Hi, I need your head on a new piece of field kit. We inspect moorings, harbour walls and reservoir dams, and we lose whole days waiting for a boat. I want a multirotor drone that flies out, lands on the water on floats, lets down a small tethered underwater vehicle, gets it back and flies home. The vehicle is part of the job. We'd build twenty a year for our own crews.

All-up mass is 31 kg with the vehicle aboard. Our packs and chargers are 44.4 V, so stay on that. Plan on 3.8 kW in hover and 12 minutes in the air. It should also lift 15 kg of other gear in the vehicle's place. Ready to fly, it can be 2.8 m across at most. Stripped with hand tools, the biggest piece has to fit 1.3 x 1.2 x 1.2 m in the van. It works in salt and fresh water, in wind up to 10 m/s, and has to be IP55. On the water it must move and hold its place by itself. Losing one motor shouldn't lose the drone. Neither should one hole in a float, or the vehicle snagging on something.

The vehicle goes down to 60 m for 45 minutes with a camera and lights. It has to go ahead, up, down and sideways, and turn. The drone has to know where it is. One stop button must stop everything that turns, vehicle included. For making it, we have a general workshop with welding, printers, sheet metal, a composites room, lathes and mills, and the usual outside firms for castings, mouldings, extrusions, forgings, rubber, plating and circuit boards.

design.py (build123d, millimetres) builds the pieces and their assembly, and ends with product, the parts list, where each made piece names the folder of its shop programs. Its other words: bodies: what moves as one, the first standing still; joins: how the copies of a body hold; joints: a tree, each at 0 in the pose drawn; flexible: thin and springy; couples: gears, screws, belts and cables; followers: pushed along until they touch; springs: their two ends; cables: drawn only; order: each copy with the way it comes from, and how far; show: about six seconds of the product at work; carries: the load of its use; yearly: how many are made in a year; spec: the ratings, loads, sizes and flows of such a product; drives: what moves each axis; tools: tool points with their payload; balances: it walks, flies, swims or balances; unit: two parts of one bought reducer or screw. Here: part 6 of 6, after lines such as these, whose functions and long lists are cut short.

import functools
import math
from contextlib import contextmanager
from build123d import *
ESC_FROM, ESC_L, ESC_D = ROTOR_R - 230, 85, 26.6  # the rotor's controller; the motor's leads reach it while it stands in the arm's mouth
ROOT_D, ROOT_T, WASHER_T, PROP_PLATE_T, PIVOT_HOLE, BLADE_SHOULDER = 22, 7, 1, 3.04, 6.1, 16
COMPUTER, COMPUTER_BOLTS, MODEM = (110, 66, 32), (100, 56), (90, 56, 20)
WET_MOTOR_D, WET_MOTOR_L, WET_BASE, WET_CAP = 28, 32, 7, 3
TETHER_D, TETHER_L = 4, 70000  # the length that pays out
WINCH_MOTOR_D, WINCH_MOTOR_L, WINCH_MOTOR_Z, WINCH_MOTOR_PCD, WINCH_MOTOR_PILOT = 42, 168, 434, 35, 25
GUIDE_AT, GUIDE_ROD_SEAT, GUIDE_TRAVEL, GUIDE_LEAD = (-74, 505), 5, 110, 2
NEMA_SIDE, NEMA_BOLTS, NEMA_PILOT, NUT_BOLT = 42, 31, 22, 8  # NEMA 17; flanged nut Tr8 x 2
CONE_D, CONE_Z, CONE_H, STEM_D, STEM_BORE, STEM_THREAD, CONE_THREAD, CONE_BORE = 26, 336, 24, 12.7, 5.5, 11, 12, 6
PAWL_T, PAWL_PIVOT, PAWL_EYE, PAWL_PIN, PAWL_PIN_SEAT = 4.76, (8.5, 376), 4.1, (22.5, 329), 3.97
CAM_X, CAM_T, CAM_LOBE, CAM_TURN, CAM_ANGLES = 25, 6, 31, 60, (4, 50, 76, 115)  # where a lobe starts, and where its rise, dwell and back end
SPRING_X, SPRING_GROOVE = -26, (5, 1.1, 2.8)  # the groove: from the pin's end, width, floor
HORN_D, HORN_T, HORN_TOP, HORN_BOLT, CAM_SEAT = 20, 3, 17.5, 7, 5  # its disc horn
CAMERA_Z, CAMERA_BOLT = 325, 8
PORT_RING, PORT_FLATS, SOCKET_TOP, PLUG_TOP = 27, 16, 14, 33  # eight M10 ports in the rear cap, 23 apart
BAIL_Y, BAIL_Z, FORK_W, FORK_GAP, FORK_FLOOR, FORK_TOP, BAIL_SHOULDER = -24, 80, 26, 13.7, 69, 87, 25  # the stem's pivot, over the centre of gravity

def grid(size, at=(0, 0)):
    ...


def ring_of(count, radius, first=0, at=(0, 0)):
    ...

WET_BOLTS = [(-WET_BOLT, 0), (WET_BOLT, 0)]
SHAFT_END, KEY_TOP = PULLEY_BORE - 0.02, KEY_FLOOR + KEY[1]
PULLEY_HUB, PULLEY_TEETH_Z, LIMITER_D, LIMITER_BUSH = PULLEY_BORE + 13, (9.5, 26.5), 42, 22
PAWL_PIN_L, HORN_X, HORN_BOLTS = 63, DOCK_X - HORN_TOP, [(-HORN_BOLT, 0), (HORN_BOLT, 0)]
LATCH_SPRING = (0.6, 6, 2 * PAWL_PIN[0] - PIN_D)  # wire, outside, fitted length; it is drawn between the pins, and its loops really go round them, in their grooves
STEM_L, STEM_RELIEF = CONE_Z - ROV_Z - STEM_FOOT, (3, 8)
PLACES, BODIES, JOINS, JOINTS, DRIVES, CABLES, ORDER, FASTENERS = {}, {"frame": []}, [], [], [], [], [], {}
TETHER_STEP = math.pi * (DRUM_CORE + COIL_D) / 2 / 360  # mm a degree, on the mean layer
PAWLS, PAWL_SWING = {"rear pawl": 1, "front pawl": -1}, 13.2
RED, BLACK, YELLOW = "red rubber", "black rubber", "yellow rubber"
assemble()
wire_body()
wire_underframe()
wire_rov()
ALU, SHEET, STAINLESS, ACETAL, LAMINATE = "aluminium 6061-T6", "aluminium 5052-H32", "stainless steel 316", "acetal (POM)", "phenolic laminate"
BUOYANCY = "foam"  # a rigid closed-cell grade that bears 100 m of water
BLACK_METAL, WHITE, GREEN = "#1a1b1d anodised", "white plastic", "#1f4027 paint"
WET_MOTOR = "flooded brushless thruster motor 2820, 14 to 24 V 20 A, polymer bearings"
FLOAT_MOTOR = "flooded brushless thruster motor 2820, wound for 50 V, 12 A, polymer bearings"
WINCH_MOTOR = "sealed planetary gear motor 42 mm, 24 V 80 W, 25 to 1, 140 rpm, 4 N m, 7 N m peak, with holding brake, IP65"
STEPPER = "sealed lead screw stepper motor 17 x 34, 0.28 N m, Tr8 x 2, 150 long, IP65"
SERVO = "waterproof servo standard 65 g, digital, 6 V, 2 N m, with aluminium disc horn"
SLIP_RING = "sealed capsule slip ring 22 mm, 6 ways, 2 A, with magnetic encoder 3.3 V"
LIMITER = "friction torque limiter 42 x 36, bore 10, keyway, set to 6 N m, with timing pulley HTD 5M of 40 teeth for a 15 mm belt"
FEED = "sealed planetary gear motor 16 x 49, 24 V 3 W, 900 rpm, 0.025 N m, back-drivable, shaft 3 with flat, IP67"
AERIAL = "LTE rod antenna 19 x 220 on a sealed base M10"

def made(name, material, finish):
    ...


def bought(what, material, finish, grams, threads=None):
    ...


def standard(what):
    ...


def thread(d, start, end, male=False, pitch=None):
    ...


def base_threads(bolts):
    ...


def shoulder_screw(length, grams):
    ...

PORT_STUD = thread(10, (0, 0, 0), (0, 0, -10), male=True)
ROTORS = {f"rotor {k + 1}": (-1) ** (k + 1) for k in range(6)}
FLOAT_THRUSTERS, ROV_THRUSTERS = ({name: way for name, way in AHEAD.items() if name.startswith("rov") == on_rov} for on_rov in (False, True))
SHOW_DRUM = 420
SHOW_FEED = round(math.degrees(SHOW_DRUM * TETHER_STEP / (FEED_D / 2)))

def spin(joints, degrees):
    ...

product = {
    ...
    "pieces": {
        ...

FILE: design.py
        "Rotor controller": bought("potted brushless speed controller 60 V 80 A, CAN, round case for tube 28", "aluminium", "black plastic", 75, thread(3, (-ESC_D / 2, 0, ESC_L / 2), (7 - ESC_D / 2, 0, ESC_L / 2))),
        "Arm lamp": bought("LED navigation lamp 12 V 1 W, potted in a silicone plug for tube 28", "silicone", "#4a4f55 plastic", 14),
        "Propeller hub": made("Propeller hub", ALU, BLACK_METAL),
        "Propeller plate": made("Propeller plate", ALU, BLACK_METAL),
        "Blade screw": shoulder_screw(BLADE_SHOULDER, 7.3),
        "Right blade": bought("folding carbon propeller blade 30 x 10, counter-clockwise", "carbon fibre", "#55595d plastic", 62),
        "Left blade": bought("folding carbon propeller blade 30 x 10, clockwise", "carbon fibre", "#55595d plastic", 62),
        "Blade washer": bought("nylon friction washer 6.2 x 18 x 1", "nylon", "black plastic", 0.3),
        "Hatch gasket": made("Hatch gasket", "foam", "black rubber"),
        "Hatch frame": made("Hatch frame", ALU, BLACK_METAL),
        "Hatch stop": made("Hatch stop", ALU, "aluminium"),
        "Sealing washer": {"bought": "NYLON M4"},
        "Housing gasket": made("Housing gasket", "foam", "black rubber"),
        "Column gasket": made("Column gasket", "foam", "black rubber"),
        "Hatch": made("Hatch", ALU, "#3a3d44 anodised"),
        "Housing": made("Housing", "PA12", WHITE),
        "Column": made("Column", "PA12", WHITE),
        "Head": bought("sealed dome camera 12 V 3 W, base 72", "aluminium", "#6f7785 paint", 190, [t for x in (-14, 14) for t in thread(4, (x, 0, 0), (x, 0, 9))]),
        "Head plug": bought("right-angle circular connector M12 with panel socket, IP67", "polyurethane", "black plastic", 25),
        "Video plug": bought("circular connector M12 with panel socket, 8 poles, IP67", "polyurethane", "black plastic", 14),
        "Mission computer": bought("mission computer 12 V 15 W, cooled through its base, with network switch and tether modem", "aluminium", "black paint", 220, base_threads(COMPUTER_BOLTS)),
        "Modem": bought("LTE modem 12 V 5 W", "aluminium", "grey paint", 90),
        "Stop receiver": bought("radio stop receiver 5 V 0.1 W with bistable relay, and its hand-held sender with hinged cover", "polyamide", "red plastic", 15),
        "Hatch socket": bought("keyed socket of 24 poles, 5 A, with mounting foot", "polyamide", "grey plastic", 9),
        "Hatch plug": bought("keyed plug of 24 poles, 5 A", "polyamide", "grey plastic", 9),
        "Tall mast": made("Tall mast", ALU, BLACK_METAL),
        "Short mast": made("Short mast", ALU, BLACK_METAL),
        "GNSS compass": bought("GNSS receiver with compass 5 V, puck 72, stud M5", "ASA", "black plastic", 50, thread(5, (0, 0, 0), (0, 0, -8), male=True)),
        "GNSS antenna": bought("GNSS receiver 5 V, puck 52, stud M5", "ASA", "black plastic", 35, thread(5, (0, 0, 0), (0, 0, -8), male=True)),
        "Antenna base": bought(AERIAL, "ASA", "black plastic", 25, thread(10, (0, 0, 0), (0, 0, -12), male=True)),
        "Antenna rod": bought(AERIAL, "glass fibre", WHITE, 40),
        "Stop button": bought("emergency stop button 16 mm, 40 mm head, twist release, 1 NC, IP65", "polyamide", "red plastic", 25, thread(16, (0, 0, 0), (0, 0, -13), male=True, pitch=1)),
        "Right float hull": made("Right float hull", "ASA", WHITE),
        "Left float hull": made("Left float hull", "ASA", WHITE),
        "Float deck": made("Float deck", "ASA", WHITE),
        "Float frame": made("Float frame", "PA12", WHITE),
        "Frame grommet": bought("EPDM membrane cable seal, groove 9 x 1.5, for a lead of 5, IP67", "rubber", "black rubber", 0.5),
        "Frame plug": bought("EPDM blanking plug, groove 9 x 1.5", "rubber", "black rubber", 0.6),
        "Bow bulkhead": made("Bow bulkhead", "ASA", WHITE),
        "Keel block": made("Keel block", "PA12", WHITE),
        "Lid frame": made("Lid frame", "PA12", WHITE),
        "Lid gasket": made("Lid gasket", "foam", "black rubber"),
        "Float lid": made("Float lid", SHEET, "#5c6066 anodised"),
        "Rack bar": made("Rack bar", ALU, BLACK_METAL),
        "Thruster controller": bought("potted reversing brushless speed controller 60 V 15 A", "aluminium", "blue paint", 55),
        "Float duct": made("Float duct", "PA12", "black plastic"),
        "Thruster stator": bought(WET_MOTOR, "stainless steel", "black plastic", 45, [t for x, y in WET_BOLTS for t in thread(3, (x, y, 0), (x, y, 6))]),
        "Thruster rotor": bought(WET_MOTOR, "stainless steel", "black plastic", 35, [t for x, y in WET_BOLTS for t in thread(3, (x, y, WET_MOTOR_L), (x, y, WET_MOTOR_L - 6))]),
        "Float motor stator": bought(FLOAT_MOTOR, "stainless steel", "black plastic", 45, [t for x, y in WET_BOLTS for t in thread(3, (x, y, 0), (x, y, 6))]),
        "Float motor rotor": bought(FLOAT_MOTOR, "stainless steel", "black plastic", 35, [t for x, y in WET_BOLTS for t in thread(3, (x, y, WET_MOTOR_L), (x, y, WET_MOTOR_L - 6))]),
        "Right water propeller": made("Right water propeller", "PA12", "#1c222b plastic"),
        "Left water propeller": made("Left water propeller", "PA12", "#1c222b plastic"),
        "Winch box": made("Winch box", "PC", "#4b4d58 plastic"),
        "Front winch lid": made("Front winch lid", "PC", "#5f626c plastic"),
        "Rear winch lid": made("Rear winch lid", "PC", "#5f626c plastic"),
        "Winch base": made("Winch base", ALU, BLACK_METAL),
        "Floor sleeve": made("Floor sleeve", ALU, "aluminium"),
        "Right cheek": made("Right cheek", ALU, "aluminium"),
        "Left cheek": made("Left cheek", ALU, "aluminium"),
        "Drum": made("Drum", "PA12", "black plastic"),
        "Drum shaft": made("Drum shaft", STAINLESS, "stainless steel"),
        "Drum pin": standard("ISO2338 5x40"),
        "Tether coil": bought("ROV tether cable 4 mm, one twisted pair in aramid and foamed polyurethane, 74 m", "polyurethane", YELLOW, 880),
        "Bearing inner ring": standard("BEARING 6001"),
        "Bearing outer ring": standard("BEARING 6001"),
        "Winch motor": bought(WINCH_MOTOR, "steel", "grey paint", 760, [t for x, y in ring_of(4, WINCH_MOTOR_PCD / 2, 45) for t in thread(3, (x, y, 0), (x, y, -8))]),
        "Winch motor shaft": bought(WINCH_MOTOR, "steel", "steel", 30),
        "Motor pulley": bought("timing pulley HTD 5M, 20 teeth, 15 mm belt, bore 10, keyway", "aluminium 6061", "aluminium", 41, thread(4, (KEY_TOP + 0.2, 0, 4), (PULLEY_HUB / 2, 0, 4))),
        "Drum pulley": bought(LIMITER, "aluminium 6061", "aluminium", 116),
        "Torque limiter": bought(LIMITER, "aluminium 6061", BLACK_METAL, 72, thread(4, (KEY_TOP + 0.2, 0, 4), (PULLEY_HUB / 2, 0, 4))),
        "Set screw": standard("ISO4026 M4x5"),
        "Key": bought("parallel key DIN6885 A 3 x 3 x 20, stainless", "stainless steel", "stainless steel", 1.4),
        "Belt shoe": made("Belt shoe", ACETAL, "black plastic"),
        "Belt": bought("timing belt round-tooth 5 mm, 15 wide, endless, 450 long, 90 teeth", "rubber", "black rubber", 23) | {"flexible": True},
        "Guide motor": bought(STEPPER, "steel", "black paint", 220, [t for x, y in grid((NEMA_BOLTS, NEMA_BOLTS)) for t in thread(3, (x, y, 0), (x, y, -4.5))]),
        "Guide screw": bought(STEPPER, "stainless steel", "steel", 50),
        "Guide nut": bought(STEPPER, "brass", "brass", 12, [t for x in (-NUT_BOLT, NUT_BOLT) for t in thread(3, (x, 0, 0), (x, 0, -3.5))]),
        "Guide bush": bought("acetal collar bearing for an 8 mm shaft in a 10 mm bore", "acetal", "grey plastic", 0.5),
        "Upper guide rod": made("Upper guide rod", STAINLESS, "stainless steel"),
        "Lower guide rod": made("Lower guide rod", STAINLESS, "stainless steel"),
        "Carriage": made("Carriage", "PA12", "black plastic"),
        "Sheave": made("Sheave", ACETAL, WHITE),
        "Sheave pin": standard("ISO2338 4x14"),
        "Slip ring": bought(SLIP_RING, "aluminium", "black plastic", 30),
        "Slip ring rotor": bought(SLIP_RING, "brass", "brass", 2.5),
        "Trumpet": made("Trumpet", ACETAL, "black plastic"),
        "Winch board": made("Winch board", "FR4", "green plastic"),
        "Board case": made("Board case", "PA12", "grey plastic"),
        "Case lid": made("Case lid", SHEET, "aluminium"),
        "Case gasket": made("Case gasket", "foam", "black rubber"),
        "Entry seal": bought("split EPDM cable entry seal for four leads of 2.5 to 5, notch 34 x 13, wall 2, IP65", "rubber", "black rubber", 3),
        "Grommet": bought("EPDM cable ring, groove 14 x 1.5, bore 10", "rubber", "black rubber", 1),
        "Dock bracket": made("Dock bracket", SHEET, BLACK_METAL),
        "Nut plate": made("Nut plate", ALU, BLACK_METAL),
        "Funnel": made("Funnel", ACETAL, "black plastic"),
        "Latch block": made("Latch block", "PA12", "black plastic"),
        "Pawl": made("Pawl", STAINLESS, "stainless steel"),
        "Pawl pin": made("Pawl pin", STAINLESS, "stainless steel"),
        "Pivot pin": standard("ISO2338 4x35"),
        "Latch spring": made("Latch spring", "stainless steel 304", "stainless steel"),
        "Latch cam": made("Latch cam", "PA12", "black plastic"),
        "Servo": bought(SERVO, "aluminium", "#6a1616 paint", 64),
        "Servo output": bought(SERVO, "aluminium", "aluminium", 4.5, [t for x, y in HORN_BOLTS for t in thread(3, (x, y, HORN_TOP), (x, y, HORN_TOP - HORN_T))]),
        "Proximity sensor": bought("all-metal inductive proximity sensor 4 x 25, range 3, 10 to 30 V NPN, IP67", "stainless steel", "stainless steel", 3),
        "Dock camera": bought("sealed board camera 6 V 1 W, 26 x 26, IP68", "aluminium", "black plastic", 35, [t for x in (-CAMERA_BOLT, CAMERA_BOLT) for t in thread(3, (x, 0, 0), (x, 0, 7))]),
        "Feed motor": bought(FEED, "steel", "grey paint", 38),
        "Feed motor shaft": bought(FEED, "stainless steel", "steel", 1),
        "Feed roller": bought("rubber drive roller 12 x 10 on an acetal hub, bore 3 with flat", "rubber", "black rubber", 1.3),
        "Idler roller": bought("rubber idler roller 12 x 10 on an acetal hub, bore 4", "rubber", "black rubber", 1.2),
        "Idler pin": standard("ISO2338 4x20"),
        "ROV bumper": made("ROV bumper", "PA12", "#1b1f27 paint"),
        "ROV front shell": made("ROV front shell", "PA12", GREEN),
        "ROV tail shell": made("ROV tail shell", "PA12", GREEN),
        "Pressure tube": made("Pressure tube", ALU, BLACK_METAL),
        "Front cap": made("Front cap", ALU, BLACK_METAL),
        "Rear cap": made("Rear cap", ALU, BLACK_METAL),
        "Hull ring": made("Hull ring", ALU, BLACK_METAL),
        "O-ring": standard("ORING 80x2.5"),
        "Dome O-ring": standard("ORING 58x2"),
        "Hull socket": bought("underwater bulkhead socket M10 with O-ring, keyed, 8 poles of 12 A, 300 m", "aluminium", "red paint", 7, PORT_STUD + thread(12, (0, 0, 5), (0, 0, SOCKET_TOP), male=True, pitch=1)),
        "Hull plug": bought("underwater cable plug with locking sleeve, keyed, 8 poles of 12 A, 300 m", "polyurethane", "black rubber", 6, thread(12, (0, 0, 6), (0, 0, SOCKET_TOP), pitch=1)),
        "Depth sensor": bought("depth sensor 30 bar, 3.3 V, I2C, bulkhead M10 with O-ring", "aluminium", "red paint", 7, PORT_STUD),
        "Relief valve": bought("pressure relief valve 0.3 bar with vacuum test port, bulkhead M10 with O-ring", "aluminium", "red paint", 9, PORT_STUD),
        "Dome": bought("acrylic dome port 60, wall 3, flange 68 x 4", "acrylic", "clear", 37),
        "Dome ring": made("Dome ring", ALU, BLACK_METAL),
        "ROV sled": made("ROV sled", "PA12", WHITE),
        "ROV battery": bought("lithium-ion battery pack 4S 14.4 V 7 Ah with protection, thermistor and keyed XT60 plug", "lithium-ion", "blue plastic", 600),
        "ROV controller": bought("ROV controller 14.4 V with six 20 A motor drivers, gyro compass, input for the depth sensor and tether modem", "aluminium", "black paint", 160),
        "ROV switch": bought("solid-state battery switch 16.8 V 80 A with fuse, isolated hold input 24 V 10 mA, and charging input 3 A behind a diode", "aluminium", "red paint", 22),
        "Cable tie": bought("nylon tie 4.8 x 250, 220 N", "nylon", "black plastic", 1.3) | {"flexible": True},
        "ROV camera": bought("4K camera module 5 V 2 W", "aluminium", "black plastic", 50),
        "ROV lamp": bought("underwater LED lamp 14.4 V 15 W, 50 x 54", "aluminium", "#59636e paint", 120),
        "ROV foam": made("ROV foam", BUOYANCY, "yellow plastic"),
        "Nose foam": made("Nose foam", BUOYANCY, "yellow plastic"),
        "Tail foam": made("Tail foam", BUOYANCY, "yellow plastic"),
        "Trim weight": made("Trim weight", STAINLESS, "stainless steel"),
        "Pinger": bought("potted acoustic transmitter 14.4 V 2 W, 42 x 44", "polyurethane", WHITE, 90),
        "Dock stem": made("Dock stem", ALU, BLACK_METAL) | {"threads": thread(10, (0, 0, STEM_L + 3), (0, 0, STEM_L + STEM_THREAD), male=True)},
        "Dock cone": made("Dock cone", ALU, BLACK_METAL) | {"threads": thread(10, (0, 0, 0), (0, 0, CONE_THREAD))},
        "Stem collar": made("Stem collar", "PA12", "black plastic"),
        "Tether sleeve": bought("rubber cable sleeve 6 x 7, bore 4", "rubber", "black rubber", 0.2),
        "Tether potting": bought("two-part epoxy potting resin for cable terminations, 1.5 ml", "epoxy", "black plastic", 1.5),
        "Bail screw": shoulder_screw(BAIL_SHOULDER, 9.3),
        "Cable gland": {"bought": "GLAND M12", "finish": "black plastic"},
        "Vent": bought("pressure vent M12 x 1.5 with PTFE membrane, IP68", "polyamide", "black plastic", 3, thread(12, (0, 0, 0), (0, 0, -8), male=True, pitch=1.5)),
        "Drain plug": bought("screw plug M12 x 1.5 with sealing ring, nylon", "polyamide", WHITE, 2, thread(12, (0, 0, 0), (0, 0, -8), male=True, pitch=1.5)),
        "Gland nut": bought("lock nut M12 x 1.5 for cable glands, nylon", "polyamide", "black plastic", 1.2, thread(12, (0, 0, 0), (0, 0, 6), pitch=1.5)),
        "Thin nut M10": standard("ISO4035 M10"),
        "Button nut": bought("panel nut M16 x 1, nylon", "polyamide", "black plastic", 2, thread(16, (0, 0, 0), (0, 0, 8), pitch=1)),
        "Lock nut M3": standard("ISO10511 M3"),
        "Lock nut M4": standard("ISO10511 M4"),
        "Lock nut M5": standard("ISO10511 M5"),
        "Clinch nut": standard("CLINCH M4"),
        "Clinch standoff": standard("STANDOFF M3x8"),
        "Insert M4": {"bought": "INSERT M4x6"},
        "Insert M5": {"bought": "INSERT M5x8"},
        "Cross pin": standard("ISO2338 4x34"),
        **{name: standard(screw[3]) for name, screw in FASTENERS.items()},
    },
    "bodies": BODIES,
    "joins": JOINS,
    "joints": JOINTS,
    "drives": DRIVES,
    "couples": [
        {"follows": "winch motor", "drive": "drum", "between": ["Motor pulley-1", "Drum pulley-1"], "belt": "Belt-1"},
        {"follows": "dive", "drive": "drum", "ratio": TETHER_STEP, "drum": "Tether coil-1"},  # on the mean layer; it is 0.73 to 1.17 a degree from the first to the last
        {"follows": "guide screw", "drive": "guide", "ratio": -360 / GUIDE_LEAD, "between": ["Guide screw-1", "Guide nut-1"], "unit": True},
    ],
    "followers": [{"joint": name, "between": [f"Pawl pin-{k + 1}", "Latch cam-1"], "toward": -1} for k, name in enumerate(PAWLS)],
    "springs": [{"copy": "Latch spring-1", "from": ["front pawl", [SPRING_X, -LATCH_SPRING[2] / 2, PAWL_PIN[1]]], "to": ["rear pawl", [SPRING_X, LATCH_SPRING[2] / 2, PAWL_PIN[1]]]}],
    "cables": CABLES,
    "order": ORDER,
    "tools": [{"on": "Latch block-1", "at": [0, 0, CONE_Z], "payload_kg": 15}],  # the flight load, hung in the shut latch; the winch only draws in the ROV
    "carries": [{"on": ["Latch block-1"], "newtons": 150}],
    "balances": True,
    "show": [
        {"move": spin(ROTORS, 1080), "seconds": 1.5},
        {"move": spin(FLOAT_THRUSTERS, 720) | {"latch": CAM_TURN}, "seconds": 0.8},
        {"move": spin(ROV_THRUSTERS, 720) | {"drum": SHOW_DRUM, "guide": TETHER_D * SHOW_DRUM / 360, "feed": SHOW_FEED, "idler": -SHOW_FEED}, "seconds": 1.2},
        {"move": spin(ROV_THRUSTERS, 1440) | {"drum": 0, "guide": 0, "feed": 0, "idler": 0}, "seconds": 1.2},
        {"move": spin(FLOAT_THRUSTERS, 1440) | {"latch": 0}, "seconds": 0.6},
        {"move": spin(ROTORS, 2160), "seconds": 1.2},
    ],
    "spec": {"grams": 31000, "volts": 44.4, "watts": 3800, "ip": 55},
}
